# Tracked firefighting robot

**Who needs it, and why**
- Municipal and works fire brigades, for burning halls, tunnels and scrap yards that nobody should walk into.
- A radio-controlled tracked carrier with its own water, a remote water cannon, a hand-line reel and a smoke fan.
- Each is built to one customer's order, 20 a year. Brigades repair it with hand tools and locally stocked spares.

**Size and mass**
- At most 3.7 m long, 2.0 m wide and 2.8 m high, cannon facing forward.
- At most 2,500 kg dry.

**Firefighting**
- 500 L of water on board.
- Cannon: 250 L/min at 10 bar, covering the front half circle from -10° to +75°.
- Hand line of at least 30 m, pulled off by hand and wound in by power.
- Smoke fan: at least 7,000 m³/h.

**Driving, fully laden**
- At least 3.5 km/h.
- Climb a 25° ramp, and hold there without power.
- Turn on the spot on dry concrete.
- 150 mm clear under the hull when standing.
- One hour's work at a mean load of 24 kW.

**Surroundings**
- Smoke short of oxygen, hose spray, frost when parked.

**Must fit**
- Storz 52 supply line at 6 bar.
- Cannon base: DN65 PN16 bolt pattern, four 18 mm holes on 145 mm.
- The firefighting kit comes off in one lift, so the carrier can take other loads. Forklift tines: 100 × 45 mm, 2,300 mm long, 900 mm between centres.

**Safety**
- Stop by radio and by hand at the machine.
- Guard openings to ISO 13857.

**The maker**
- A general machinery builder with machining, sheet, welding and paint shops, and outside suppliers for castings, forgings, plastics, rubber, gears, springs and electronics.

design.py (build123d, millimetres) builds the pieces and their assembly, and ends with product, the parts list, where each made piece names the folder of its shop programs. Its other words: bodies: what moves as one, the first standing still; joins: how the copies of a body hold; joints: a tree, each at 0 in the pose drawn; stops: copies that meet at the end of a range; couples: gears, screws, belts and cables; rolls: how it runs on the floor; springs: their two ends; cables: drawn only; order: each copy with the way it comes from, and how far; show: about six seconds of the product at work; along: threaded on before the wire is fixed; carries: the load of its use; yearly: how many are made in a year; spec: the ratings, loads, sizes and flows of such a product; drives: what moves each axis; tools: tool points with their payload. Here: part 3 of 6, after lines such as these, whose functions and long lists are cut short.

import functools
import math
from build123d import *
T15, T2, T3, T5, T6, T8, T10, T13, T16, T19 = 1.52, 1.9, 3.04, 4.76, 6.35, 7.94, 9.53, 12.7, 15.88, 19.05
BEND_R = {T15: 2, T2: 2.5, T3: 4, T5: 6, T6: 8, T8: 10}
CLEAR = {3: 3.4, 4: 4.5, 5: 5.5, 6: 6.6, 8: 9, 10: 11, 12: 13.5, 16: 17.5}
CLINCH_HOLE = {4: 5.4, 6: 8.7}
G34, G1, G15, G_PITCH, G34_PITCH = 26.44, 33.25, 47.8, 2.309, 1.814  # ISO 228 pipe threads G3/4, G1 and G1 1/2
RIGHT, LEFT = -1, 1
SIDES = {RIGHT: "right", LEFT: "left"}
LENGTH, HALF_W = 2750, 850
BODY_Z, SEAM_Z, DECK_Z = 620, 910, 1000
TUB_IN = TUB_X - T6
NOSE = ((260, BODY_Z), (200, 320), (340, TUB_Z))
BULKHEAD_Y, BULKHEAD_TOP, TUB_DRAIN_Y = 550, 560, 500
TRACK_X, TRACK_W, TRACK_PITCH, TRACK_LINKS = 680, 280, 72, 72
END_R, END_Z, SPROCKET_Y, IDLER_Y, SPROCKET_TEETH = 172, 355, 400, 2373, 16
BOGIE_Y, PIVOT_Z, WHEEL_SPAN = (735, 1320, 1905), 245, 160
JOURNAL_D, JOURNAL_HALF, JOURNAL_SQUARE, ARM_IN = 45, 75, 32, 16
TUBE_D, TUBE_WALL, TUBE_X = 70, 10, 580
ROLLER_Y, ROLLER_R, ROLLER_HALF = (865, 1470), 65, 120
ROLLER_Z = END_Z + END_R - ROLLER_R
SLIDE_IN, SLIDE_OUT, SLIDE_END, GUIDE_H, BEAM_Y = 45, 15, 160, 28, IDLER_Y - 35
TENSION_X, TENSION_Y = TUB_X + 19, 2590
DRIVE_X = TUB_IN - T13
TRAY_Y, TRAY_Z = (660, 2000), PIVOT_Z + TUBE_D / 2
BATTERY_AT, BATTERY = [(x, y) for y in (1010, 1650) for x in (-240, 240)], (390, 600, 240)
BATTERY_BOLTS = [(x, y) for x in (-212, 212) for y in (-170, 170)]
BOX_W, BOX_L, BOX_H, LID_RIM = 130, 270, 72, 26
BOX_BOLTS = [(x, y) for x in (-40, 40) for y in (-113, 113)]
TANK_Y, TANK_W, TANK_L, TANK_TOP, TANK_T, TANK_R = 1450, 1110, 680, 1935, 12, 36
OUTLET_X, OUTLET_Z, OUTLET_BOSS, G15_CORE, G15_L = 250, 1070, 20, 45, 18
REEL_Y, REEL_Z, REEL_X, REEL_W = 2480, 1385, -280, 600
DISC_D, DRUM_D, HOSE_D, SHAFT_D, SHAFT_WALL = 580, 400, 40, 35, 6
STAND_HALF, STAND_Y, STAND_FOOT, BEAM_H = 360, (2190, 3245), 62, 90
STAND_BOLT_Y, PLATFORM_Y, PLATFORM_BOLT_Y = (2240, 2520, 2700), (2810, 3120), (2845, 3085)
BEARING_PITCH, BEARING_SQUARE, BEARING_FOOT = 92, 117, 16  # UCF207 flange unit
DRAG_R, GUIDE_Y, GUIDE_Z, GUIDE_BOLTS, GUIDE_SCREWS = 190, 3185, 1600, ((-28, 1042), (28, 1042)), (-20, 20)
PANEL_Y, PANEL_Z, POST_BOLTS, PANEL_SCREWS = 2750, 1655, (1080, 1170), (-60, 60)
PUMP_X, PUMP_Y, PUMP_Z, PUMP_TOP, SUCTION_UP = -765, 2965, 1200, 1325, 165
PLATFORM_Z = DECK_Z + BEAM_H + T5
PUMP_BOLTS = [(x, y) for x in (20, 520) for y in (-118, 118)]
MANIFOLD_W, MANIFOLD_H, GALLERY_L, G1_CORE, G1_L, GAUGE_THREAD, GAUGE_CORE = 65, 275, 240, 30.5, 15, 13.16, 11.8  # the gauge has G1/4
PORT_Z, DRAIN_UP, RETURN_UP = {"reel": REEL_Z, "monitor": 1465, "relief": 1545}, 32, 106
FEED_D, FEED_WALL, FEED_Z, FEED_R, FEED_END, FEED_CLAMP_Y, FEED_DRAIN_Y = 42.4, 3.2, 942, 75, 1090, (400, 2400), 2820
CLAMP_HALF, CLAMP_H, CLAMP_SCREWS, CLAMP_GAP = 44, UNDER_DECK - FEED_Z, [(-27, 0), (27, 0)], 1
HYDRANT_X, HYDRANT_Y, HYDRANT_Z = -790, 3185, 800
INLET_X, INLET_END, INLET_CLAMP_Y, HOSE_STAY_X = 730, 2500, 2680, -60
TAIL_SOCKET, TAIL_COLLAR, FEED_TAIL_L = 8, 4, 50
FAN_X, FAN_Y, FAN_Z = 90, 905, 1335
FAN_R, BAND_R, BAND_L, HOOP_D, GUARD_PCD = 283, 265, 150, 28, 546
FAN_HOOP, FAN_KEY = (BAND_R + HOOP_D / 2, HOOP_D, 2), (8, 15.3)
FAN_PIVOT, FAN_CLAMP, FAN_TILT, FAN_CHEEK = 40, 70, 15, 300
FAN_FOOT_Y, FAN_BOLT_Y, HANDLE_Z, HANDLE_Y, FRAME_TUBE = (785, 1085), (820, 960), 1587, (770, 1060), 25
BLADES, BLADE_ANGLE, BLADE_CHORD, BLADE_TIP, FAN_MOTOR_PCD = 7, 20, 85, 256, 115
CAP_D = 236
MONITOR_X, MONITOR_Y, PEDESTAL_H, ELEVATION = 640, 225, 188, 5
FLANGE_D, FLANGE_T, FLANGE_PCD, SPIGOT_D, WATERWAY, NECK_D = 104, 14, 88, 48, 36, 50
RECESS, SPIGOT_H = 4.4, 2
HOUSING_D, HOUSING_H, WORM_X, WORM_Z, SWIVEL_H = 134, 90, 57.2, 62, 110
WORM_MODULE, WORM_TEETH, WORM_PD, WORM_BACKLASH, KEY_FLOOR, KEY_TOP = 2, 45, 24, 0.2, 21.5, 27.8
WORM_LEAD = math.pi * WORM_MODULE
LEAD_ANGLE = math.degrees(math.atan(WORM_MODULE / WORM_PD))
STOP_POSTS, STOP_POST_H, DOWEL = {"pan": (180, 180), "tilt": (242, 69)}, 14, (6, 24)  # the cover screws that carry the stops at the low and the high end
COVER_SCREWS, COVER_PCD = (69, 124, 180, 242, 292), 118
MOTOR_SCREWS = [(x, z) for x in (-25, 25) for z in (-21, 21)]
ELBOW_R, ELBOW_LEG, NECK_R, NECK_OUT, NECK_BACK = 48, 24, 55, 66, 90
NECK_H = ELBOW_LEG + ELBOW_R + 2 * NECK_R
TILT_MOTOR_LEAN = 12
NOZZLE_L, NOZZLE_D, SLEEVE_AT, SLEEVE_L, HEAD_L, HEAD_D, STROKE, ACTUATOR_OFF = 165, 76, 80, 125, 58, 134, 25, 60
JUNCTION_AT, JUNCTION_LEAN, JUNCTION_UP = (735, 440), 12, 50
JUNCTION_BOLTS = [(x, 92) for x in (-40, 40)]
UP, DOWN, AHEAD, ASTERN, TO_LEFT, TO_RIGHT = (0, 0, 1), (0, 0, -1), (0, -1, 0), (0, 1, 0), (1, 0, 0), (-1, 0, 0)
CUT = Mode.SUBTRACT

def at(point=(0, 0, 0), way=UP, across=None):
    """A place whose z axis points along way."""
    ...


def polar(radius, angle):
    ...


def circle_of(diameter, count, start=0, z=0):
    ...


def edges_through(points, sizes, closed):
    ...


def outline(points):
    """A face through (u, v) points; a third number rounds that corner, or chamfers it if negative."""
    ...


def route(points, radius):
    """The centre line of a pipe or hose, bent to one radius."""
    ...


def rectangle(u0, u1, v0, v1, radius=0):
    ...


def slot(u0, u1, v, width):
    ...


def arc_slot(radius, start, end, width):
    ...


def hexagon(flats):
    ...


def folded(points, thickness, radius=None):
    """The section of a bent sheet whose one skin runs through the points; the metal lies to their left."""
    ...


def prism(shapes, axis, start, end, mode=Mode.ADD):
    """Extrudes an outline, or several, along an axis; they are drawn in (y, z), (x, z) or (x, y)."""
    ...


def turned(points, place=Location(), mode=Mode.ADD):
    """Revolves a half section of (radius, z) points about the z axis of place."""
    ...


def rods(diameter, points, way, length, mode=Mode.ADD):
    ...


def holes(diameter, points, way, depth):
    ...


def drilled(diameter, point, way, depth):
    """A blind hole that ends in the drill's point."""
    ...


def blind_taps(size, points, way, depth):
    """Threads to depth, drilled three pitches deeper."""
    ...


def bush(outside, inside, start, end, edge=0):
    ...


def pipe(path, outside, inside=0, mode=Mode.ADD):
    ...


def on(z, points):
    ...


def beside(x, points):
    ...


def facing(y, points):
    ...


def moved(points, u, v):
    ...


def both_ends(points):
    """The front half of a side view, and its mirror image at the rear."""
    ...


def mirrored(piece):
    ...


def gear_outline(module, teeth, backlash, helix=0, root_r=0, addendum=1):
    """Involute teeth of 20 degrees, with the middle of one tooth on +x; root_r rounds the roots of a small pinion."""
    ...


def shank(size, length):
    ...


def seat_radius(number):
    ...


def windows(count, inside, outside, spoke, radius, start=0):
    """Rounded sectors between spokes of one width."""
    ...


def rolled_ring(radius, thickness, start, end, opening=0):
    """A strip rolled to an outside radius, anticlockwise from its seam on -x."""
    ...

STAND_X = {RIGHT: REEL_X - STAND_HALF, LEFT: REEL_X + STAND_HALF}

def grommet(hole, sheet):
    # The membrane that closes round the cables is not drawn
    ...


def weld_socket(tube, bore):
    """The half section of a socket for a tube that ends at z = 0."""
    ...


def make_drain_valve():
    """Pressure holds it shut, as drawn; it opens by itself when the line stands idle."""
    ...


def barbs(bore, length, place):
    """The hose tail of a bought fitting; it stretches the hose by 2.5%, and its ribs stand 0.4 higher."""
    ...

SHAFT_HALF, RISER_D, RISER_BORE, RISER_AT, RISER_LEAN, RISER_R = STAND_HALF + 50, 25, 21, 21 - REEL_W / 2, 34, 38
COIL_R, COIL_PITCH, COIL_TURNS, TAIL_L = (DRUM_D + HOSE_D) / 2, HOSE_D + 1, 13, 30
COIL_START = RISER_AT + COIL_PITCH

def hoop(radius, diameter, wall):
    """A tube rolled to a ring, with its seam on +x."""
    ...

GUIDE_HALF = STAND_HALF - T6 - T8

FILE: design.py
def make_hose_guide():
    """Leads the hand line out above the pump and its hoses, whichever way it is pulled."""
    # Its four rollers and their frame are one piece
    with BuildPart() as part:
        rods(38, [(-GUIDE_HALF, 0, z) for z in (-48, 48)], TO_LEFT, 2 * GUIDE_HALF)
        for side in SIDES:
            prism(rectangle(-26, 64, -75, 75, 6), "x", side * GUIDE_HALF, side * (GUIDE_HALF - 14))
            prism([rectangle(24, 58, z - 4, z + 4) for z in (-71, 71)], "x", side * GUIDE_HALF, side * (GUIDE_HALF - 60))
            rods(38, [(side * (GUIDE_HALF - 38), 42, -67)], UP, 134)
            holes(8, [(side * GUIDE_HALF, 0, z) for z in GUIDE_SCREWS], (-side, 0, 0), 14)
    return part.part


def make_bearing_flange():
    with BuildPart() as part:
        prism(rectangle(-BEARING_SQUARE / 2, BEARING_SQUARE / 2, -BEARING_SQUARE / 2, BEARING_SQUARE / 2, 12), "z", 0, BEARING_FOOT)
        turned([(0, BEARING_FOOT), (48, BEARING_FOOT), (44, 34, 3), (0, 34)])
        holes(47.2, [(0, 0, 0)], UP, 34)
        turned(rectangle(20, 30.1, 10.9, 27.1), mode=CUT)
        holes(14, circle_of(BEARING_PITCH * math.sqrt(2), 4, 45), UP, BEARING_FOOT)
    return part.part


INSERT_SCREWS, INSERT_SCREW_Z = (30, 150), 39.5


def make_bearing_insert():
    with BuildPart() as part:
        bush(47, SHAFT_D, 2, 45)
        bush(60, SHAFT_D, 11, 27)
        for angle in INSERT_SCREWS:
            holes(8, [(0, 0, INSERT_SCREW_Z)], (*polar(1, angle), 0), 24)
    return part.part


def hose_places():
    """The hose's centre line at the riser, half a turn on inside the coil, and at the branch nozzle."""
    stations = ((COIL_R, RISER_AT, 1), (COIL_R + 18, COIL_START + 25, -1), (COIL_R + COIL_PITCH, RISER_AT + 19, 1))
    return [Rot(0, 0, RISER_LEAN) * at((way * radius, 0, z), (0, way, 0)) for radius, z, way in stations]


def make_reel_hose():
    # Between its two ends the two wound layers are one hollow coil
    places, drum, crest = hose_places(), DRUM_D / 2, COIL_R + COIL_PITCH + HOSE_D / 2
    seams = [(crest - 14, COIL_START + turn * COIL_PITCH) for turn in range(COIL_TURNS + 1)]
    turns = [Edge.make_three_point_arc(a, (crest, a[1] + COIL_PITCH / 2), b) for a, b in zip(seams, seams[1:])]
    back = Wire.make_polygon([seams[-1], (drum, seams[-1][1]), (drum, COIL_START), seams[0]], close=False)
    tail = lambda place, start: Edge.make_line((place * Pos(0, 0, start)).position, (place * Pos(0, 0, start + TAIL_L)).position)
    ends = Wire([tail(places[0], -TAIL_L), *[Edge.make_tangent_arc(a.position, a.z_axis.direction, b.position) for a, b in zip(places, places[1:])], tail(places[-1], 0)])
    with BuildPart() as part:
        revolve(Plane.XZ * Face(Wire([*turns, *back.edges()])), Axis.Z)
        pipe(ends, HOSE_D)
        turned(rectangle(drum + 7, crest - 21, COIL_START + 7, seams[-1][1] - 7), mode=CUT)
        pipe(ends, RISER_D, mode=CUT)
    return part.part


def make_branch_nozzle():
    with BuildPart() as part:
        turned([(9, 2), (RISER_D / 2, 2), (RISER_D / 2, TAIL_L), (19, TAIL_L, -1), (19, 62), (16, 66), (16, 92, -2), (6, 92), (9, 60)])
    return part.part


def make_shaft_plug():
    with BuildPart() as part:
        prism(hexagon(32), "z", 0, 10)
        rods(G34, [(0, 0, 0)], DOWN, 14)
    return part.part


SWIVEL_OUT, SWIVEL_TAIL, LINK_BORE, LINK_TAIL = REEL_X - SHAFT_HALF - PUMP_X, 64, 25, 36


def make_swivel_stem():
    with BuildPart() as part:
        prism(hexagon(36), "z", 0, 14)
        rods(G34, [(0, 0, 0)], DOWN, 14)
        turned([(0, 14), (14, 14), (14, 30), (17, 30), (17, 36), (14, 36), (14, 50), (0, 50)])
        holes(19, [(0, 0, -14)], UP, 64)
    return part.part


def make_swivel_body():
    """Its inlet is a hose tail toward +x."""
    with BuildPart() as part:
        turned([(0, 15), (27, 15, -2), (27, SWIVEL_OUT + 24, 14), (0, SWIVEL_OUT + 24)])
        rods(38, [(0, 0, SWIVEL_OUT)], TO_LEFT, 44)
        prism(moved(hexagon(42), 0, SWIVEL_OUT), "x", 44, SWIVEL_TAIL)
        barbs(LINK_BORE, LINK_TAIL, at((SWIVEL_TAIL, 0, SWIVEL_OUT), TO_LEFT))
        turned([(0, 15), (14.1, 15), (14.1, 29.9), (17.1, 29.9), (17.1, 36.1), (14.1, 36.1), (14.1, 50.1), (11, 50.1), (11, SWIVEL_OUT + 11), (0, SWIVEL_OUT + 11)], mode=CUT)
        holes(19, [(0, 0, SWIVEL_OUT)], TO_LEFT, SWIVEL_TAIL + LINK_TAIL)
    return part.part


def make_panel_post():
    with BuildPart() as part:
        prism([(-24, POST_BOLTS[0] - 20, 8), (24, POST_BOLTS[0] - 20, 8), (24, PANEL_Z - 110, 20), (100, PANEL_Z - 90, 12), (100, PANEL_Z + 90, 12), (-100, PANEL_Z + 90, 12),
               (-100, PANEL_Z - 90, 12), (-24, PANEL_Z - 110, 20)], "z", 0, T13)
        holes(CLEAR[8], [(0, z, 0) for z in POST_BOLTS] + [(y, PANEL_Z, 0) for y in PANEL_SCREWS], UP, T13)
    return part.part


PANEL_STOP = (105, -50, 37)  # the stop button on its rear face


def make_pump_panel():
    with BuildPart() as part:
        prism(rectangle(-105, 105, -92, 92, 14), "z", 0, 74)
        prism(rectangle(-80, 80, -68, 68, 8), "z", 69, 74, CUT)
        holes(8, [(y, 0, 0) for y in PANEL_SCREWS], UP, 16)
        holes(22, [PANEL_STOP], TO_RIGHT, 48)
    return part.part


def make_pump_display():
    with BuildPart() as part:
        prism(rectangle(-80, 80, -68, 68, 8), "z", 69, 73)
    return part.part


# ---------------------------------------------------------------- pump and plumbing

PLATFORM_BOLTS = [(STAND_X[side] + side * 40, y) for side in SIDES for y in PLATFORM_BOLT_Y]
HOSE_STAY_BOLTS = [(32, -30), (32, 30)]
SUCTION_END, VALVE_L, BIG_VALVE_L, STRAINER_L, TEE_L, TEE_OUT = 340, 90, 120, 150, 80, 45
RELIEF_OUT, RETURN_AT = 24, 184  # the relief valve's outlet from its port, and the root of the pump's return tail


def make_pump_platform():
    y0, y1 = PLATFORM_Y
    with BuildPart() as part:
        prism(folded([(y0 - 8, 40), (y0 - 8, 0), (y1 + 8, 0), (y1 + 8, 40)], T5), "x", PUMP_X - 65, STAND_X[LEFT] + STAND_FOOT)
        holes(CLEAR[10], on(0, PLATFORM_BOLTS + moved(PUMP_BOLTS, PUMP_X, PUMP_Y)), UP, T5)
        holes(CLEAR[8], on(0, moved(HOSE_STAY_BOLTS, HOSE_STAY_X, PUMP_Y)), UP, T5)
    return part.part


def make_pump():
    """Four stages on a close-coupled motor; origin on the shaft, under the G1 delivery nipple."""
    along, foot, top = at((0, 0, 0), TO_LEFT), PLATFORM_Z - PUMP_Z, PUMP_TOP - PUMP_Z
    with BuildPart() as part:
        stages = [p for x in range(40, 160, 30) for p in ((80, x), (80, x + 24), (76, x + 24), (76, x + 30))]
        turned([(0, -62), (40, -62, 6), (44, -36), (88, -36, 8), (88, 40), *stages, (88, 160), (88, 240), (60, 240), (60, 270), (100, 270), (100, 620, 20), (0, 620)], along)
        prism([Rot(0, 0, angle) * outline(rectangle(90, 101, -3, 3)) for angle in range(0, 181, 15)], "x", 290, 560, CUT)
        rods(12, beside(-44, circle_of(164, 4, 45)), TO_LEFT, 290)
        rods(56, [(0, 0, 0)], UP, top)
        rods(G1, [(0, 0, top)], UP, G1_L)
        suction = route([(200, 0, 0), (200, 0, SUCTION_UP), (SUCTION_END, 0, SUCTION_UP)], 45)
        pipe(suction, FEED_D)
        back = MANIFOLD_W / 2 + RELIEF_OUT
        rods(32, [(200, 0, RETURN_UP)], ASTERN, back + 16)
        barbs(LINK_BORE, LINK_TAIL + 10, at((RETURN_AT + 10, back, RETURN_UP), TO_RIGHT))
        prism(rectangle(360, 520, -40, 50, 8), "y", -140, -80)
        for x in sorted({x for x, _ in PUMP_BOLTS}):
            prism([(-134, foot), (134, foot), (134, foot + 12), (70, foot + 12), (50, -60), (-50, -60), (-70, foot + 12), (-134, foot + 12)], "x", x - 22, x + 22)
        holes(CLEAR[10], on(foot, PUMP_BOLTS), UP, 12)
        holes(110, [(-20, 0, 0)], TO_LEFT, 245)
        holes(26, [(0, 0, 0)], UP, top + G1_L)
        holes(22, [(200, 0, RETURN_UP)], ASTERN, back + 12)
        holes(19, [(200, back, RETURN_UP)], TO_RIGHT, 60)
        with BuildSketch() as bore:
            with Locations((200, 0)):
                Circle(17.5)
        sweep(bore.sketch, suction, mode=CUT)
    return part.part


PORT_WAYS = {"reel": AHEAD, "monitor": TO_LEFT, "relief": ASTERN}
DRAIN_PORT = (-MANIFOLD_W / 2, 0, DRAIN_UP)


def port(name):
    """The mouth of a side port, on the manifold."""
    return tuple(Vector(PORT_WAYS[name]) * (MANIFOLD_W / 2) + Vector(0, 0, PORT_Z[name] - PUMP_TOP))


def make_manifold():
    half = MANIFOLD_W / 2
    with BuildPart() as part:
        prism(rectangle(-half, half, -half, half), "z", 0, MANIFOLD_H)
        drilled(G1_CORE, (0, 0, 0), UP, GALLERY_L)
        holes(G1, [(0, 0, 0)], UP, G1_L + 4)
        for name, way in PORT_WAYS.items():
            holes(G1_CORE, [port(name)], -Vector(way), half)
            holes(G1, [port(name)], -Vector(way), G1_L + 4)
        holes(GAUGE_CORE, [(0, 0, MANIFOLD_H)], DOWN, MANIFOLD_H - GALLERY_L)
        holes(GAUGE_THREAD, [(0, 0, MANIFOLD_H)], DOWN, 14)
        holes(GAUGE_CORE, [DRAIN_PORT], TO_LEFT, half)
        holes(GAUGE_THREAD, [DRAIN_PORT], TO_LEFT, 14)
    return part.part


def valve_body(length, bore):
    """A ball valve's body from z = 0 to length, with its stem toward +y."""
    middle, ball = length / 2, 0.85 * bore
    turned([(0, 0), (bore / 2 + 9, 0), (bore / 2 + 9, 18), (ball + 6, middle - 16), (ball + 6, middle + 16), (bore / 2 + 9, length - 18), (bore / 2 + 9, length), (0, length)])
    prism(hexagon(bore + 20), "z", 0, 16)
    prism(hexagon(bore + 20), "z", length - 16, length)
    rods(26, [(0, 0, middle)], ASTERN, ball + 18)
    with Locations((0, 0, middle)):
        Sphere(ball + 0.1, mode=CUT)
    holes(12.2, [(0, 0, middle)], ASTERN, ball + 18)


def valve_stops(length, bore):
    top = 0.85 * bore + 18
    prism(rectangle(-22, 22, length / 2 - 22, length / 2 + 22, 4), "y", top - 4, top)
    holes(12.2, [(0, top - 4, length / 2)], ASTERN, 4)
    prism([rectangle(8, 13, length / 2 + 14, length / 2 + 20), rectangle(-20, -14, length / 2 - 13, length / 2 - 8)], "y", top, top + 6)


def valve_ball(length, bore, lever, way=UP):
    middle, ball = length / 2, 0.85 * bore
    with BuildPart() as part:
        with Locations((0, 0, middle)):
            Sphere(ball)
        rods(12, [(0, 0, middle)], ASTERN, ball + 24)
        holes(bore, [Vector(0, 0, middle) - Vector(way) * middle], way, length)
        if lever:
            prism(rectangle(-8, 8, middle - 8, middle + lever, 7), "y", ball + 19, ball + 25)
    return part.part


def male_inlet(length, bore):
    rods(G1, [(0, 0, 0)], DOWN, G1_L)
    holes(bore, [(0, 0, -G1_L)], UP, length + G1_L)


def make_tank_valve():
    with BuildPart() as part:
        valve_body(BIG_VALVE_L, 36)
        valve_stops(BIG_VALVE_L, 36)
        rods(G15, [(0, 0, 0)], DOWN, G15_L)
        holes(36, [(0, 0, -G15_L)], UP, BIG_VALVE_L + G15_L)
        holes(G15, [(0, 0, BIG_VALVE_L)], DOWN, 20)
    return part.part


def make_tank_valve_ball():
    return valve_ball(BIG_VALVE_L, 36, 140)


def make_reel_valve():
    with BuildPart() as part:
        valve_body(VALVE_L, 24)
        valve_stops(VALVE_L, 24)
        barbs(LINK_BORE, LINK_TAIL, Pos(0, 0, VALVE_L))
        male_inlet(VALVE_L - 6, 24)
        holes(19, [(0, 0, VALVE_L - 6)], UP, LINK_TAIL + 6)
    return part.part


def make_reel_valve_ball():
    return valve_ball(VALVE_L, 24, 110)

def make_monitor_valve():
    with BuildPart() as part:
        valve_body(VALVE_L, 26)
        barbs(FEED_D, 45, Pos(0, 0, VALVE_L))
        male_inlet(VALVE_L + 45, 26)
        prism(rectangle(-32, 32, 8, 110, 8), "y", 40, 104)
        holes(12.2, [(0, 40, VALVE_L / 2)], ASTERN, 6.3)
    return part.part


def make_monitor_valve_ball():
    return valve_ball(VALVE_L, 26, 0)


def make_fill_valve():
    return make_monitor_valve()


def make_fill_valve_ball():
    """Stands shut."""
    return valve_ball(VALVE_L, 26, 0, TO_LEFT)


def make_suction_tee():
    """G1 1/2 male and female, with a G1 branch toward +x."""
    with BuildPart() as part:
        turned([(0, -18), (G15 / 2, -18), (G15 / 2, 0), (31, 0), (31, TEE_L), (0, TEE_L)])
        rods(44, [(0, 0, TEE_L / 2)], TO_LEFT, TEE_OUT)
        holes(36, [(0, 0, -18)], UP, TEE_L + 18)
        holes(G15, [(0, 0, TEE_L)], DOWN, 20)
        holes(26, [(0, 0, TEE_L / 2)], TO_LEFT, TEE_OUT)
        holes(G1, [(TEE_OUT, 0, TEE_L / 2)], TO_RIGHT, G1_L + 4)
    return part.part


def make_strainer():
    with BuildPart() as part:
        turned([(0, -18), (G15 / 2, -18), (G15 / 2, 0), (31, 0), (31, STRAINER_L - 45), (0, STRAINER_L - 45)])
        barbs(FEED_D, 45, Pos(0, 0, STRAINER_L - 45))
        turned([(0, 0), (25, 0), (25, 84), (29, 84), (29, 100, -2), (0, 100)], at((0, 0, 30), (1, 0, 0.8), (0, 1, 0)))
        holes(35, [(0, 0, -18)], UP, STRAINER_L + 18)
    return part.part


def make_relief_valve():
    with BuildPart() as part:
        prism(hexagon(42), "z", 0, 44)
        turned([(0, 44), (18, 44), (16, 100, 4), (0, 100)])
        rods(30, [(0, 0, RELIEF_OUT)], AHEAD, 24)
        barbs(LINK_BORE, LINK_TAIL, at((0, -24, RELIEF_OUT), AHEAD))
        male_inlet(8, 20)
        holes(19, [(0, 0, RELIEF_OUT)], AHEAD, 24 + LINK_TAIL)
    return part.part


def make_drain_cock():
    """Shut in service, as drawn, because the tank's head stands on the manifold; it is opened by hand against frost."""
    # Its ball and wing handle are one piece with the body
    with BuildPart() as part:
        add(make_drain_valve())
        rods(8, [(0, 9, 13)], ASTERN, 5)
        prism(rectangle(-12, 12, 10, 16, 2), "y", 14, 22)
    return part.part


def make_pressure_gauge():
    with BuildPart() as part:
        rods(GAUGE_THREAD, [(0, 0, 0)], DOWN, 11)
        prism(hexagon(22), "z", 0, 22)
        turned([(0, -16), (32, -16, 3), (32, 18, 2), (28, 18), (28, 15), (0, 15)], at((0, 0, 50), TO_RIGHT))
    return part.part


def inlet_path():
    """From the supply coupling, across under the reel stands, and up onto the deck."""
    low, high = DECK_Z - CLAMP_H, DECK_Z + CLAMP_H
    return route([(HYDRANT_X, HYDRANT_Y, HYDRANT_Z), (HYDRANT_X, HYDRANT_Y, low), (INLET_X, HYDRANT_Y, low), (INLET_X, LENGTH + 100, high), (INLET_X, INLET_END, high)], FEED_R)


def make_inlet_pipe():
    """Three clamps lead the drag of the supply line into the stands and the deck."""
    with BuildPart() as part:
        pipe(inlet_path(), FEED_D, FEED_D - 2 * FEED_WALL)
    return part.part


NIPPLE_NECK, NIPPLE_L = 12, 32


def make_inlet_nipple():
    """G1 1/2 male."""
    with BuildPart() as part:
        turned([*weld_socket(FEED_D, 35)[:-2], (28, -TAIL_SOCKET, -0.5), (28, 6, -0.5), (22, 6), (22, NIPPLE_NECK), (G15 / 2, NIPPLE_NECK), (G15 / 2, NIPPLE_L, -1.6), (17.5, NIPPLE_L, -0.5)])
    return part.part


HOSE_STAY_HOLE, HOSE_STAY_Z = 63, (PUMP_Z + SUCTION_UP, PORT_Z["monitor"])


def make_hose_stay():
    """Stands on the platform, and carries the suction hose and the monitor hose."""
    with BuildPart() as part:
        prism(folded([(0, HOSE_STAY_Z[1] + 50 - PLATFORM_Z), (0, 0), (50, 0)], T5), "y", -55, 55)
        holes(HOSE_STAY_HOLE, [(0, 0, z - PLATFORM_Z) for z in HOSE_STAY_Z], TO_LEFT, T5)
        holes(CLEAR[8], on(0, HOSE_STAY_BOLTS), UP, T5)
    return part.part


def make_hose_grommet():
    return grommet(HOSE_STAY_HOLE, T5)


VALVE_Y = TANK_Y + TANK_L / 2 + OUTLET_BOSS
TEE_Y, RETURN_Y = VALVE_Y + BIG_VALVE_L + TEE_L / 2, PUMP_Y + MANIFOLD_W / 2 + RELIEF_OUT
HOSE_WALL, CLIP_AT, LARGE_BEND, SMALL_BEND = 6, 12, 280, 150  # the bends are the least that the two pressure hoses allow
HOSE_ROUTES = {
    "Suction hose": route([(OUTLET_X, TEE_Y + TEE_L / 2 + STRAINER_L - 40, OUTLET_Z), (OUTLET_X, 2500, OUTLET_Z), (OUTLET_X, PUMP_Y, PUMP_Z + SUCTION_UP),
                           (PUMP_X + SUCTION_END - 40, PUMP_Y, PUMP_Z + SUCTION_UP)], 160),
    "Monitor hose": route([(PUMP_X + MANIFOLD_W / 2 + VALVE_L + 5, PUMP_Y, PORT_Z["monitor"]), (MONITOR_X, PUMP_Y, PORT_Z["monitor"]), (MONITOR_X, PUMP_Y, FEED_END + TAIL_COLLAR)], LARGE_BEND),
    "Hydrant hose": route([(INLET_X, INLET_END - TAIL_COLLAR, DECK_Z + CLAMP_H), (INLET_X, INLET_END - 120, DECK_Z + CLAMP_H), (INLET_X, TEE_Y, OUTLET_Z),
                           (OUTLET_X + TEE_OUT + VALVE_L + 5, TEE_Y, OUTLET_Z)], LARGE_BEND),
    "Link hose": route([(PUMP_X, REEL_Y + SWIVEL_TAIL + 5, REEL_Z), (PUMP_X, PUMP_Y - MANIFOLD_W / 2 - VALVE_L - 5, REEL_Z)], SMALL_BEND),
    "Return hose": route([(PUMP_X, RETURN_Y, PORT_Z["relief"] - 29), (PUMP_X, RETURN_Y, PUMP_Z + RETURN_UP), (PUMP_X + RETURN_AT - 3, RETURN_Y, PUMP_Z + RETURN_UP)], SMALL_BEND),
}


def hose(name, bore):
    with BuildPart() as part:
        pipe(HOSE_ROUTES[name], bore + 2 * HOSE_WALL, bore)
    return part.part


def make_suction_hose():
    return hose("Suction hose", FEED_D)


def make_monitor_hose():
    return hose("Monitor hose", FEED_D)


def make_hydrant_hose():
    return hose("Hydrant hose", FEED_D)


def make_link_hose():
    return hose("Link hose", LINK_BORE)


def make_return_hose():
    return hose("Return hose", LINK_BORE)


def hose_clip(outside, width):
    """A band that is drawn a little into the hose."""
    inside = outside - 0.6
    with BuildPart() as part:
        bush(inside + 1.2, inside, 0, width)
        prism(rectangle(inside / 2 + 0.3, inside / 2 + 2.5, -5, 5), "z", 0, width)
    return part.part


def make_large_hose_clip():
    return hose_clip(FEED_D + 2 * HOSE_WALL, 20)


def make_small_hose_clip():
    return hose_clip(LINK_BORE + 2 * HOSE_WALL, 12)


def make_reel_hose_clip():
    return hose_clip(HOSE_D, 12)


def make_hydrant_coupling():
    """Storz 52, 66 between the lugs, with G1 1/2 female."""
    with BuildPart() as part:
        turned([(G15 / 2, 0), (31, 0, -1), (31, 30), (49, 42, 3), (49, 78, 3), (22, 78), (22, 45), (17.5, 30), (17.5, 22), (G15 / 2, 22)])
        prism([rectangle(side * 33, side * 41, -11, 11) for side in SIDES], "z", 78, 92)
        rods(14, [(0, -62, 54), (0, 44, 54)], ASTERN, 18)
    return part.part


# ---------------------------------------------------------------- smoke fan; the head's pieces have z along the air stream

FAN_LUG_X, HUB_AT, FAN_HUB_L = FAN_CHEEK - 3, 12, 36
FAN_DRUM_D, FAN_DRUM = 200, (12, 44)
CAP_SCREWS = circle_of(CAP_D - 30, 3, 90)
SPIDER_T, SPIDER_SPOKES, SPOKE_W, INTAKE_R = T8, 6, 16, (80, 260)
GUARD_WIRE, GUARD_GAP, GUARD_RIB, GUARD_EYE = 2, 8, 3, 14
WIRE_GUARD_SCREWS = circle_of(GUARD_PCD, SPIDER_SPOKES, 180 / SPIDER_SPOKES)


def make_fan_band():
    with BuildPart() as part:
        rolled_ring(BAND_R, T2, 0, BAND_L)
    return part.part


def make_fan_hoop():
    return hoop(*FAN_HOOP)


def make_fan_ring():
    with BuildPart() as part:
        bush(2 * FAN_R, 2 * BAND_R - 14, 0, T5)
        holes(5, circle_of(GUARD_PCD, 6), UP, T5)
    return part.part


def make_fan_rear_guard():
    """A spider that carries the motor and the wire guard."""
    with BuildPart() as part:
        bush(2 * FAN_R, 40, 0, SPIDER_T)
        prism(rectangle(-FAN_LUG_X, FAN_LUG_X, -36, FAN_CLAMP + 36, 6), "z", 0, SPIDER_T)
        holes(40, [(0, 0, 0)], UP, SPIDER_T)
        prism(windows(SPIDER_SPOKES, *INTAKE_R, SPOKE_W, 12), "z", 0, SPIDER_T, CUT)
        holes(CLEAR[8], circle_of(FAN_MOTOR_PCD, 4, 45), UP, SPIDER_T)
        holes(5, WIRE_GUARD_SCREWS, UP, SPIDER_T)
    return part.part


def make_fan_wire_guard():
    """Its rings lie on z = 0, with gaps of 8 for blades 20 or more behind them (ISO 13857)."""
    # The round wires are drawn square
    (inside, outside), ribs, top = INTAKE_R, 2 * SPIDER_SPOKES, GUARD_WIRE + GUARD_RIB
    rib = outline(rectangle(inside - GUARD_WIRE, GUARD_PCD / 2, -GUARD_RIB / 2, GUARD_RIB / 2))
    with BuildPart() as part:
        prism([Rot(0, 0, 360 * k / ribs) * rib for k in range(ribs)], "z", GUARD_WIRE, top)
        for radius in range(inside, outside + 1, GUARD_WIRE + GUARD_GAP):
            bush(2 * radius + GUARD_WIRE, 2 * radius - GUARD_WIRE, 0, GUARD_WIRE)
        rods(GUARD_EYE, WIRE_GUARD_SCREWS, UP, top)
        holes(CLEAR[5], WIRE_GUARD_SCREWS, UP, top)
    return part.part


def make_fan_front_guard():
    """Its openings are under 12 wide, for blades 100 or more behind them (ISO 13857)."""
    def row(count, inside, outside, rib=2.3):
        wedge = outline([(r, side * (r * math.tan(math.pi / count) - rib / 2), 2) for r, side in ((inside, -1), (outside, -1), (outside, 1), (inside, 1))])
        return [Rot(0, 0, 360 * (k + 0.5) / count) * wedge for k in range(count)]
    with BuildPart() as part:
        prism(Face(Wire.make_circle(FAN_R), [wedge.outer_wire() for wedge in row(82, 120, 185) + row(114, 189, 258)]), "z", 0, T3)
        holes(CLEAR[5], circle_of(GUARD_PCD, 6), UP, T3)
        holes(CLEAR[6], CAP_SCREWS, UP, T3)
    return part.part


def make_fan_cap():
    with BuildPart() as part:
        rods(CAP_D, [(0, 0, 0)], UP, T6)
        holes(CLEAR[6], CAP_SCREWS, UP, T6)
    return part.part


def make_fan_lug():
    """Origin on the pivot; the guard lies toward -x."""
    with BuildPart() as part:
        prism([(SPIDER_T - FAN_PIVOT, -26), (24, -26, 20), (24, FAN_CLAMP + 26, 20), (SPIDER_T - FAN_PIVOT, FAN_CLAMP + 26)], "z", 0, T13)
        holes(10, [(0, 0, 0), (0, FAN_CLAMP, 0)], UP, T13)
    return part.part


def make_friction_washer():
    with BuildPart() as part:
        bush(36, 12.5, 0, 3)
    return part.part


def make_star_knob():
    with BuildPart() as part:
        turned([(0, 0), (13, 0), (11, 18), (25, 20), (25, 32, 4), (0, 32)])
        holes(14, circle_of(56, 6, z=18), UP, 15)
        shank(10, 22)
    return part.part


def make_fan_stator():
    with BuildPart() as part:
        turned([(0, 0), (74, 0), (74, -150, 14), (0, -150)])
        prism([Rot(0, 0, angle) * outline(rectangle(68, 75, -3, 3)) for angle in range(0, 360, 20)], "z", -128, -24, CUT)
        turned([(0, 0), (15.2, 0), (15.2, -24), (36, -24), (36, -120), (0, -120)], mode=CUT)
        holes(8, circle_of(FAN_MOTOR_PCD, 4, 45), DOWN, 16)
    return part.part


def make_fan_rotor():
    shoulder, end = SPIDER_T + HUB_AT, SPIDER_T + HUB_AT + FAN_HUB_L - 0.5
    with BuildPart() as part:
        turned([(0, end), (11.99, end, -1), (11.99, shoulder), (15, shoulder), (15, -24.3), (35.4, -24.3), (35.4, -119.7), (0, -119.7)])
        prism(rectangle(0, 15, -3.98, 3.98), "z", shoulder + 6, end - 6)
        holes(10, [(0, 0, end)], DOWN, 22)
    return part.part


def make_impeller_hub():
    (low, high), radius = FAN_DRUM, FAN_DRUM_D / 2
    with BuildPart() as part:
        turned([(12, 0, -0.5), (24, 0, -1), (24, low), (radius, low, -1), (radius, high, -1), (radius - 12, high, -0.5), (radius - 12, FAN_HUB_L), (12, FAN_HUB_L, -0.5)])
        prism(rectangle(0, FAN_KEY[1], -FAN_KEY[0] / 2, FAN_KEY[0] / 2), "z", 0, FAN_HUB_L, CUT)
    return part.part


def make_fan_blade():
    """Lies flat along x; set at its angle, its ends follow the drum and the shroud. Seven of them blow about 8000 m3/h for 6.6 N m."""
    def end(radius, way):
        corner_x = math.sqrt(radius ** 2 - polar(BLADE_CHORD / 2, BLADE_ANGLE)[0] ** 2)
        return Edge.make_three_point_arc((corner_x, -way * BLADE_CHORD / 2), (radius, 0), (corner_x, way * BLADE_CHORD / 2))
    root, tip = end(FAN_DRUM_D / 2 + 0.2, -1), end(BLADE_TIP, 1)
    with BuildPart() as part:
        prism(Face(Wire([root, Edge.make_line(root @ 1, tip @ 0), tip, Edge.make_line(tip @ 1, root @ 0)])), "z", -T3 / 2, T3 / 2)
    return part.part


@functools.cache
def make_fan_cheek_left():
    """Its inner face lies at x = 0, and its foot points inward."""
    low, top, pivot = DECK_Z + BEND_R[T6] + T6, HANDLE_Z - FRAME_TUBE / 2, (FAN_Y + FAN_PIVOT, FAN_Z)
    y0, y1 = FAN_FOOT_Y
    with BuildPart() as part:
        prism([(y0, low), (y0, 1042, 10), (868, 1060, 30), (912, 1290, 100), (912, 1450, 30), (800, 1500, 20), (790, top), (1040, top), (1040, 1500, 60), (1000, 1300, 100), (950, 1082, 24),
               (y1, 1082, 20), (y1, low)], "x", 0, T6)
        prism(folded([(-84, DECK_Z), (T6, DECK_Z), (T6, low + 1)], T6), "y", y0, y1)
        prism([[(850, 1505, 8), (935, 1465, 8), (935, 1550, 8), (850, 1550, 8)], Pos(*pivot) * arc_slot(FAN_CLAMP, 90 - FAN_TILT, 90, 10.3)], "x", 0, T6, CUT)
        holes(12.3, beside(0, [pivot]), TO_LEFT, T6)
        holes(CLEAR[8], [(-64, y, DECK_Z) for y in FAN_BOLT_Y], UP, T6)
    return part.part


def make_fan_cheek_right():
    return mirrored(make_fan_cheek_left())


def make_fan_handle():
    with BuildPart() as part:
        bush(FRAME_TUBE, FRAME_TUBE - 4, 0, HANDLE_Y[1] - HANDLE_Y[0])
    return part.part


def make_tube_plug():
    with BuildPart() as part:
        turned([(0, -12), (FRAME_TUBE / 2 - 1.98, -12, -1), (FRAME_TUBE / 2 - 1.98, 0), (FRAME_TUBE / 2, 0), (FRAME_TUBE / 2, 4, 3), (0, 4)])
    return part.part


def make_fan_stay():
    with BuildPart() as part:
        bush(FRAME_TUBE, FRAME_TUBE - 4, -FAN_CHEEK, FAN_CHEEK)
    return part.part


# ---------------------------------------------------------------- monitor; water runs along z through each piece

HOUSING_HOLES = circle_of(FLANGE_PCD, 4, 45 - TILT_MOTOR_LEAN)
FLANGE_HOLES = circle_of(FLANGE_PCD, 4, 45)
COVER_HOLES = [(*polar(COVER_PCD / 2, angle), 0) for angle in COVER_SCREWS]
LOWER_BEARING, UPPER_BEARING, WORM_BEARING, WHEEL_FACE, WORM_L = 37, 77, 52, 14, 22
SPINDLE_SEALS, WEEP_Z, NECK_SEAL, COVER_SEAL, SCREW_SEAT = (12.6, 25.6), 19, HOUSING_H + 3.4, HOUSING_H - 4.6, 22
NECK_PATH = [(0, 0, 0), (0, 0, ELBOW_LEG + ELBOW_R), (-NECK_BACK - NECK_R, 0, ELBOW_LEG + ELBOW_R), (-NECK_BACK - NECK_R, 0, NECK_H), (-NECK_OUT, 0, NECK_H)]
ELBOW_PATH = [(0, 0, 0), (0, 0, ELBOW_LEG + ELBOW_R), (ELBOW_LEG + ELBOW_R, 0, ELBOW_LEG + ELBOW_R)]


def make_pedestal():
    top, socket = PEDESTAL_H, (FEED_D + 0.3) / 2
    with BuildPart() as part:
        turned([(30, 0, -1), (92.5, 0, -1), (92.5, 18, -1), (54, 18), (54, top, -1), (SPIGOT_D / 2, top), (SPIGOT_D / 2, top + SPIGOT_H), (WATERWAY / 2, top + SPIGOT_H),
                (WATERWAY / 2, 97), (socket, 97), (socket, 78), (23.6, 78), (23.6, 74), (socket, 74), (socket, 64), (30, 52)])
        holes(18, circle_of(145, 4, 45), UP, 18)
        blind_taps(6, on(top, HOUSING_HOLES), DOWN, 16)
    return part.part


BOSS_X, BOSS_Z, WORM_BORE, LEAD_IN, RECESS_D = 89, WORM_Z - 28, 2 * seat_radius("6002"), 0.8, SPIGOT_D + 0.15
HOUSING_STEPS = [(100, LOWER_BEARING + 12, LEAD_IN), (2 * seat_radius("6910"), LOWER_BEARING, LEAD_IN), (64, LOWER_BEARING - 6, 0), (48, 8, LEAD_IN)]  # diameter, floor and chamfer from the top
CAP_HOLES = circle_of(42, 2, 45)


def make_gear_housing():
    """Screwed down from inside. What passes the first O-ring leaves by the weep hole, and the second keeps it from the bearings."""
    half, tops = HOUSING_D / 2, [HOUSING_H] + [floor for _, floor, _ in HOUSING_STEPS]
    with BuildPart() as part:
        rods(HOUSING_D, [(0, 0, 0)], UP, HOUSING_H)
        prism([(0, -half), (BOSS_X, -half, 3), (BOSS_X, half, 3), (0, half)], "z", BOSS_Z, HOUSING_H)
        for (d, floor, edge), top in zip(HOUSING_STEPS, tops):
            turned([(0, floor), (d / 2, floor), *[(d / 2, top - edge)] * bool(edge), (d / 2 + edge, top), (0, top)], mode=CUT)
        holes(WATERWAY, [(0, 0, 0)], UP, HOUSING_H)
        holes(RECESS_D, [(0, 0, 0)], UP, RECESS)
        mouth = [(WORM_BORE / 2, half - 0.5), (WORM_BORE / 2 + 0.5, half), (0, half)]
        turned(mouth + [(r, -y) for r, y in mouth[::-1]], at((WORM_X, 0, WORM_Z), ASTERN), CUT)
        holes(CLEAR[6], HOUSING_HOLES, UP, SCREW_SEAT)
        holes(11, on(SCREW_SEAT, HOUSING_HOLES), UP, HOUSING_H)
        holes(6, [(0, 0, WEEP_Z)], AHEAD, half)
        holes(6, [(WORM_X, 0, WORM_Z)], TO_LEFT, BOSS_X - WORM_X)
        blind_taps(5, on(HOUSING_H, COVER_HOLES), DOWN, 12)
        blind_taps(4, facing(-half, moved(MOTOR_SCREWS, WORM_X, WORM_Z)), ASTERN, 9)
        blind_taps(4, facing(half, moved(CAP_HOLES, WORM_X, WORM_Z)), AHEAD, 9)
    return part.part


def groove(radius, floor, middle, width):
    """Four corners of a half section, in rising z."""
    return [(radius, middle - width / 2), (floor, middle - width / 2), (floor, middle + width / 2), (radius, middle + width / 2)]


def make_gear_cover():
    seat, bore = UPPER_BEARING + 12, seat_radius("6910")
    with BuildPart() as part:
        turned([(bore, UPPER_BEARING, -0.5), (49.95, UPPER_BEARING, -0.8), *groove(49.95, 48.4, COVER_SEAL, 2.8), (49.95, HOUSING_H), (HOUSING_D / 2, HOUSING_H),
                (HOUSING_D / 2, HOUSING_H + 6, -1), (28.05, HOUSING_H + 6, -0.6), (28.05, seat + 2), (32, seat + 2), (32, seat), (bore, seat)])
        holes(CLEAR[5], on(HOUSING_H, COVER_HOLES), UP, 6)
    return part.part


def make_stop_post():
    with BuildPart() as part:
        bush(12, CLEAR[5], 0, STOP_POST_H)
    return part.part


DOWEL_AT, DOWEL_PLAY = (FLANGE_D / 2 - DOWEL[1] / 2, 0, SWIVEL_H - 6), 0.03  # the stop dowel is set in retaining compound


def make_swivel_spindle():
    seat, flange, nose = UPPER_BEARING + 12, SWIVEL_H - 12, LOWER_BEARING - 5.5
    grooves = [*groove(23.95, 22, SPINDLE_SEALS[0], 3.2), *groove(23.95, 22.5, WEEP_Z, 4), *groove(23.95, 22, SPINDLE_SEALS[1], 3.2)]
    with BuildPart() as part:
        turned([(WATERWAY / 2, 8.5), (23.95, 8.5, -0.8), *grooves, (23.95, nose), (25, nose, -0.5), (25, LOWER_BEARING - 2.15), (23.5, LOWER_BEARING - 2.15),
                (23.5, LOWER_BEARING), (25, LOWER_BEARING), (25, seat), (28, seat), *groove(28, 26, NECK_SEAL, 3.2), (28, flange), (FLANGE_D / 2, flange, -0.5),
                (FLANGE_D / 2, SWIVEL_H, -0.5), (SPIGOT_D / 2, SWIVEL_H), (SPIGOT_D / 2, SWIVEL_H + SPIGOT_H), (WATERWAY / 2, SWIVEL_H + SPIGOT_H)])
        prism([(v, u, r) for u, v, r in slot(WORM_Z - 7, WORM_Z + 7, 0, 6)], "x", KEY_FLOOR, 26, CUT)
        holes(6, on(flange, FLANGE_HOLES), UP, 12)
        drilled(DOWEL[0] + DOWEL_PLAY, (FLANGE_D / 2, 0, DOWEL_AT[2]), TO_RIGHT, DOWEL[1] / 2 + 1)
    return part.part


def make_key():
    with BuildPart() as part:
        prism([(v, u, r) for u, v, r in slot(-7, 7, 0, 6)], "x", 0, 6)
    return part.part


def make_circlip():
    with BuildPart() as part:
        bush(56, 47, 0, 2)
        prism(rectangle(20, 30, -2, 2), "z", 0, 2, CUT)
    return part.part


def make_worm_wheel():
    """Origin in the middle of its teeth. It is throated and hobbed to its worm, so they touch along a line: 160 MPa against the jet, 310 MPa at the peak torque."""
    # The hollow of its flanks is not drawn
    twist = math.degrees(WHEEL_FACE * math.tan(math.radians(LEAD_ANGLE)) / (WORM_MODULE * WORM_TEETH / 2))
    teeth = Pos(0, 0, -WHEEL_FACE / 2) * Rot(0, 0, -twist / 2) * gear_outline(WORM_MODULE, WORM_TEETH, WORM_BACKLASH, LEAD_ANGLE, addendum=1.4)
    with BuildPart() as part:
        add(Solid.extrude_linear_with_rotation(teeth, (0, 0, 0), (0, 0, WHEEL_FACE), twist))
        Torus(WORM_X, WORM_PD / 2 - WORM_MODULE, mode=CUT)
        holes(54, [(0, 0, -WHEEL_FACE)], UP, 2 * WHEEL_FACE)
        turned([(25.05, LOWER_BEARING + 12 - WORM_Z, -0.5), (28.5, LOWER_BEARING + 12 - WORM_Z), (28.5, UPPER_BEARING - WORM_Z), (25.05, UPPER_BEARING - WORM_Z, -0.5)])
        prism(rectangle(0, KEY_TOP, -3, 3), "z", -20, 20, CUT)
    return part.part


WORM_TIP, WORM_ROOT, WORM_NECK, WORM_ENDS, TANG_SLOT = WORM_PD / 2 + WORM_MODULE, WORM_PD / 2 - 1.25 * WORM_MODULE, 9, (-66, 90), (4.1, 5)
KNOB_AT, KNOB_FLAT = 77, 5


def groove_half(radius):
    return WORM_LEAD / 4 + 0.12 + (radius - WORM_PD / 2) * math.tan(math.radians(20))


def worm_blank():
    (low, high), seat = WORM_ENDS, WORM_BEARING + 9
    with BuildPart() as part:
        turned([(0, low), (7, low, -0.5), (7, -seat - 0.5), (7.5, -seat), (7.5, -WORM_BEARING), (WORM_NECK, -WORM_BEARING), (WORM_NECK, -WORM_L), (WORM_TIP, -WORM_L), (WORM_TIP, WORM_L),
                (WORM_NECK, WORM_L), (WORM_NECK, WORM_BEARING), (7.5, WORM_BEARING), (7.5, seat, -0.3), (5.98, seat), (5.98, high, -0.5), (0, high)])
    return part.part


def make_worm():
    """One right-hand start; the groove crosses +x at z = 0, and the motor's end is -z."""
    (low, high), (width, depth), over = WORM_ENDS, TANG_SLOT, WORM_TIP + 0.4
    section = Plane.XZ * outline([(WORM_ROOT, -groove_half(WORM_ROOT)), (over, -groove_half(over)), (over, groove_half(over)), (WORM_ROOT, groove_half(WORM_ROOT))])
    groove = Solid.sweep(section, Wire([Edge.make_helix(WORM_LEAD, WORM_LEAD, WORM_PD / 2)]), is_frenet=True)
    with BuildPart() as part:
        add(worm_blank())
        for turn in range(-4, 4):
            add(Pos(0, 0, turn * WORM_LEAD) * groove, mode=CUT)
        prism(rectangle(-8, 8, -width / 2, width / 2), "z", low, low + depth, CUT)
        prism(rectangle(KNOB_FLAT, 8, -6, 6), "z", KNOB_AT, high, CUT)
    return part.part


def make_worm_cap():
    with BuildPart() as part:
        turned([(12.5, -6), (15.94, -6, -0.5), (15.94, 0), (27, 0), (27, 5, -0.5), (11, 5, -0.5), (11, 0), (6.2, 0), (6.2, -4), (12.5, -4)])
        holes(CLEAR[4], CAP_HOLES, UP, 5)
    return part.part


def make_override_knob():
    with BuildPart() as part:
        turned([(6, 0, -0.3), (20, 0, -2), (20, 14, -2), (6, 14, -0.3)])
        holes(5, [(0, 0, 7)], TO_LEFT, 20)
    return part.part


def make_monitor_motor():
    """Origin on its flange; the shaft points to -z."""
    with BuildPart() as part:
        prism(rectangle(-30, 30, -26, 26, 5), "z", 0, 6)
        turned([(0, 0), (12.5, 0), (12.5, -6), (15.94, -6), (15.94, 0), (26, 0), (26, 44), (28, 44), (28, 116, 8), (0, 116)])
        holes(10.2, [(0, 0, 0)], UP, 20)
        holes(CLEAR[4], on(0, MOTOR_SCREWS), UP, 6)
    return part.part


def make_monitor_motor_shaft():
    with BuildPart() as part:
        rods(10, [(0, 0, -0.8)], UP, 20.6)
        prism(rectangle(-4.5, 4.5, -2, 2), "z", -5.7, -0.8)
    return part.part


HUB_R = 36
FLANGE = [(0, 0), (FLANGE_D / 2, 0), (FLANGE_D / 2, FLANGE_T), (HUB_R, FLANGE_T), (HUB_R, FLANGE_T + 3), (NECK_D / 2, FLANGE_T + 4, 5), (NECK_D / 2, ELBOW_LEG - 1), (0, ELBOW_LEG - 1)]


def flange_places(path):
    """Inlet and outlet, with z into the bend."""
    return at(path @ 0, path % 0, ASTERN), at(path @ 1, -(path % 1), ASTERN)


def cast_bend(path, outlet_holes):
    """A flanged bend with a recess at its inlet and a spigot at its outlet."""
    inlet, outlet = flange_places(path)
    with BuildPart() as part:
        pipe(path, NECK_D)
        for end, size in ((inlet, CLEAR[6]), (outlet, outlet_holes)):
            turned(FLANGE, end)
            holes(size, [(end * Pos(p)).position for p in FLANGE_HOLES], end.z_axis.direction, FLANGE_T)
        turned(rectangle(WATERWAY / 2, SPIGOT_D / 2, -SPIGOT_H, 0), outlet)
        with BuildSketch() as bore:
            Circle(WATERWAY / 2)
        sweep(bore.sketch, path, mode=CUT)
        holes(RECESS_D, [(0, 0, 0)], UP, RECESS)
    return part.part


def neck_path():
    return Wire(edges_through([Vector(p) for p in NECK_PATH], [0, ELBOW_R, NECK_R, NECK_R, 0], False))


def elbow_path():
    return route(ELBOW_PATH, ELBOW_R)


def make_gooseneck():
    """Its outlet is tapped for the tilt housing."""
    return cast_bend(neck_path(), 6)


def make_outlet_elbow():
    return cast_bend(elbow_path(), CLEAR[6])


WEB_AT, COLLAR_R, ACTUATOR_SCREWS = 115, 46, (25, 36)
HEAD_AT = SLEEVE_AT + SLEEVE_L - HEAD_L


def make_nozzle_body():
    with BuildPart() as part:
        turned([(RECESS_D / 2, 0), (FLANGE_D / 2, 0, -0.5), (FLANGE_D / 2, 12, -0.5), (COLLAR_R, 12), (COLLAR_R, SLEEVE_AT - STROKE - 2, -1), (NOZZLE_D / 2 - 0.05, SLEEVE_AT - STROKE - 2),
                (NOZZLE_D / 2 - 0.05, NOZZLE_L, -1), (28, NOZZLE_L), (WATERWAY / 2, NOZZLE_L - 10), (WATERWAY / 2, WEB_AT + 12), (0, WEB_AT + 12), (0, WEB_AT), (WATERWAY / 2, WEB_AT),
                (WATERWAY / 2, RECESS), (RECESS_D / 2, RECESS)])
        holes(10, circle_of(24, 6, z=WEB_AT), UP, 12)
        holes(8, [(0, 0, WEB_AT)], UP, 12)
        blind_taps(6, FLANGE_HOLES, UP, 13)
        blind_taps(4, [(0, -COLLAR_R, z) for z in ACTUATOR_SCREWS], ASTERN, 11)
    return part.part


# The passage narrows to a ring of 95 mm2 at the baffle's lip: 250 L/min leave it at 44 m/s, with 10 bar behind them
BAFFLE_R, NOZZLE_GAP = 18.6, 0.8
BAFFLE_LIP = NOZZLE_L - 28 + BAFFLE_R + NOZZLE_GAP * math.sqrt(2) - WEB_AT - 12
BAFFLE_L = BAFFLE_LIP + 6


def make_nozzle_baffle():
    with BuildPart() as part:
        turned([(4.25, 0), (6.5, 0), (6.5, BAFFLE_LIP - 7), (BAFFLE_R, BAFFLE_LIP), (BAFFLE_R, BAFFLE_L), (4.25, BAFFLE_L)])
    return part.part


def make_nozzle_sleeve():
    neck = SLEEVE_L - HEAD_L
    with BuildPart() as part:
        turned([(NOZZLE_D / 2 + 0.1, 0, -1), (COLLAR_R, 0, -1.5), (COLLAR_R, neck), (HEAD_D / 2, neck, -1.5), (HEAD_D / 2, SLEEVE_L, 8), (54, SLEEVE_L), (NOZZLE_D / 2 + 0.1, SLEEVE_L - 18)])
        holes(CLEAR[5], [(0, -ACTUATOR_OFF, neck)], UP, HEAD_L)
        holes(9.5, [(0, -ACTUATOR_OFF, neck + 20)], UP, HEAD_L)
    return part.part


def make_nozzle_actuator():
    """In the nozzle's frame, on a saddle that fits the collar."""
    with BuildPart() as part:
        prism(rectangle(-10, 10, -COLLAR_R - 7, -COLLAR_R + 2), "z", 18, 52)
        rods(26, [(0, -ACTUATOR_OFF, 44)], UP, HEAD_AT - STROKE - 48)
        holes(2 * COLLAR_R, [(0, 0, 0)], UP, 60)
        holes(12.2, [(0, -ACTUATOR_OFF, HEAD_AT - 62 - STROKE)], UP, HEAD_AT)
        holes(CLEAR[4], [(0, -COLLAR_R + 1, z) for z in ACTUATOR_SCREWS], AHEAD, 8)
    return part.part


def make_nozzle_rod():
    with BuildPart() as part:
        rods(12, [(0, -ACTUATOR_OFF, HEAD_AT)], DOWN, 62)
        holes(5, [(0, -ACTUATOR_OFF, HEAD_AT)], DOWN, 14)
    return part.part


def junction_frame():
    """The monitor's control box on the leaning face of its foot."""
    sine, cosine = polar(1, JUNCTION_LEAN)[::-1]
    reach = JUNCTION_UP + BOX_L / 2
    return at((0, reach * sine, reach * cosine), (0, -cosine, sine))


def make_junction_foot():
    box = junction_frame()
    with BuildPart() as part:
        prism(folded([polar(JUNCTION_UP + BOX_L, 90 - JUNCTION_LEAN), (0, 0), (112, 0)], T3), "x", -BOX_W / 2, BOX_W / 2)
        holes(CLINCH_HOLE[6], [(box * Pos(*p, 0)).position for p in BOX_BOLTS], -box.z_axis.direction, T3)
        holes(CLEAR[8], on(0, JUNCTION_BOLTS), UP, T3)
    return part.part


# ---------------------------------------------------------------- putting it together

# Screws that go into tapped holes or clinch nuts, and the plain nuts, are set with thread locker; through bolts have lock nuts; pipe threads are sealed with tape.

PLACES, BODIES, JOINS, JOINTS, STOPS, COUPLES, SPRINGS, DRIVES = {}, {"hull": []}, [], [], [], [], [], []
FASTENERS = {"Cap screw": "ISO4762", "Hex bolt": "ISO4017", "Button screw": "ISO7380", "Set screw": "ISO4026", "Nut": "ISO4032", "Lock nut": "ISO7040",
             "Washer": "ISO7089", "Clinch nut": "CLINCH"}


def numbers(vector):
    return [round(v, 4) for v in Vector(vector)]


def upright(point, out):
    """A place on a wall: z points out of it and y up."""
    return at(point, out, Vector(UP).cross(Vector(out)))


class Bench:
    """A sub-assembly: it places copies in its own frame, and keeps the order in which they go on."""

    def __init__(self, name, frame=Location(), body="hull"):
        self.name, self.frame, self.body, self.steps = name, frame, body, []

    def point(self, point):
        return numbers((self.frame * Pos(point)).position)

    def way(self, way):
        return numbers(Vector(self.point(way)) - self.frame.position)

    def step(self, copies, way, travel, **words):
        """way is one direction, a list of straight moves, or a word for what is wound or threaded in place."""
        if isinstance(way, str):
            words["in_place"] = way
        elif isinstance(way, list):
            words["path"] = [self.way(move) for move in way]
        else:
            words.update({"from": self.way(Vector(way).normalized()), "travel": travel})
        self.steps.append({"put": copies, **words})

    def place(self, name, place, body=None):
        PLACES.setdefault(name, []).append(self.frame * place)
        copy = f"{name}-{len(PLACES[name])}"
        BODIES.setdefault(body or self.body, []).append(copy)
        return copy

    def put(self, name, places=Location(), way=UP, travel=100, body=None, words=None, **joins):
        copies = [self.place(name, place, body) for place in (places if isinstance(places, list) else [places])]
        self.step(copies, way, travel, **(words or {}))
        for kind, others in joins.items():
            JOINS.extend([copy, other, kind] for copy in copies for other in (others if isinstance(others, list) else [others]))
        return copies if isinstance(places, list) else copies[0]

    def unit(self, parts, place, way, travel=100):
        """The parts of one bought unit, as {name: body}."""
        copies = [self.place(name, place, body) for name, body in parts.items()]
        self.step(copies, way, travel)
        return copies

    def mount(self, bench, way, travel=100):
        self.steps.append({"group": bench.name, "steps": bench.steps})
        self.step([f"@{bench.name}"], way, travel)

    def screws(self, name, points, way, body=None, path=None):
        """Heads or nuts bear at the points and stand toward way; path leads out of a closed room."""
        length = float(name.rpartition("x")[2]) if name[-1].isdigit() and "x" in name.split()[-1] else 16
        return self.put(name, [at(p, way) for p in points], path or way, length + 2, body)

    def bolts(self, name, points, way, grip, body=None, path=None):
        """Bolts through so thick a stack, with lock nuts behind it."""
        self.screws(name, points, way, body, path)
        self.screws("Lock nut " + name.split()[-1].partition("x")[0], [Vector(p) - Vector(way) * grip for p in points], -Vector(way), body)

    def clinch(self, size, points, way, sheet):
        self.put(f"Clinch nut M{size}", [at(p, way) for p in points], way, 6, press=sheet)

    def bearing(self, number, place, way, inner_body, outer_body):
        return self.unit({f"Bearing {number} inner": inner_body, f"Bearing {number} outer": outer_body}, place, way, 130)

    def joint(self, name, parent, point, axis, limits=None, kind="hinge", **words):
        JOINTS.append({"name": name, "type": kind, "on": parent, "moves": name, "at": self.point(point), "axis": self.way(axis), **({"range": limits} if limits else {}), **words})


def join(kind, *pairs):
    JOINS.extend([a, b, kind] for a, b in pairs)


def stops(joint, limits, a, b):
    STOPS.extend({"joint": joint, "at": limit, "between": [a, b]} for limit in limits)


def drive(joint, by, rated, peak, speed, **words):
    DRIVES.append({"joint": joint, "by": by, "rated": rated, "peak": peak, "speed": speed, **words})


def turned_round():
    """Half a turn about the middle of the vehicle."""
    return Pos(0, LENGTH, 0) * Rot(0, 0, 180)

def build_tub(shop):
    """MIG welded in a jig, drilled, tapped and painted. Gives what the running gear stands on."""
    shell, seats = shop.put("Tub shell"), {}
    walls = {side: shop.put(f"Tub side {name}", way=(side, 0, 0), weld=shell) for side, name in SIDES.items()}
    tubes = shop.put("Cross tube", [at((0, y, PIVOT_Z), TO_LEFT) for y in BOGIE_Y], TO_LEFT, 2 * TUBE_X, weld=list(walls.values()))
    shop.put("Tub bulkhead", Pos(0, BULKHEAD_Y, 0), UP, 450, weld=[shell, *walls.values()])
    knee, top = (Vector(0, *p) for p in both_ends(NOSE)[-2:])
    slope, doublers = (top - knee).normalized(), []
    tray = Bench("battery tray", Pos(0, 0, TRAY_Z))
    pan = tray.put("Battery tray", weld=list(walls.values()))
    tray.clinch(6, [p for place in BATTERY_AT for p in on(0, moved(BATTERY_BOLTS, *place))], DOWN, pan)
    shop.mount(tray, UP, 400)
    for side, wall in walls.items():
        out, inward = (side, 0, 0), (-side, 0, 0)
        shop.put("Drive ring", at((side * DRIVE_X, SPROCKET_Y, END_Z), out), inward, 40, weld=wall)
        doublers.append(shop.put("Idler doubler", at((side * (TUB_IN - T19), IDLER_Y, END_Z), out), inward, 40, weld=wall))
        shop.put("Horn gusset", at(knee + slope * 24 + Vector(out) * TUB_IN, slope * -side, inward), ASTERN, 120, weld=[wall, shell])
        seats[side, "bracket"] = shop.put("Tension bracket", at((side * TENSION_X, TENSION_Y, END_Z), ASTERN, out), out, weld=wall)
        for y, tube in zip(BOGIE_Y, tubes):
            stub = shop.put("Pivot stub", at((side * TRACK_X, y, PIVOT_Z), out), out, weld=tube)  # its square stands upright
            shop.put("Stop lug", upright((side * (TRACK_X - JOURNAL_HALF - T16), y, PIVOT_Z), out), out, 200, weld=stub)
        for y in ROLLER_Y:
            seats[side, y] = shop.put("Roller stub", at((side * TRACK_X, y, ROLLER_Z), out), out, weld=wall)
    shop.put("Idler beam", at((0, BEAM_Y, END_Z), TO_LEFT), UP, 320, weld=doublers)
    return seats
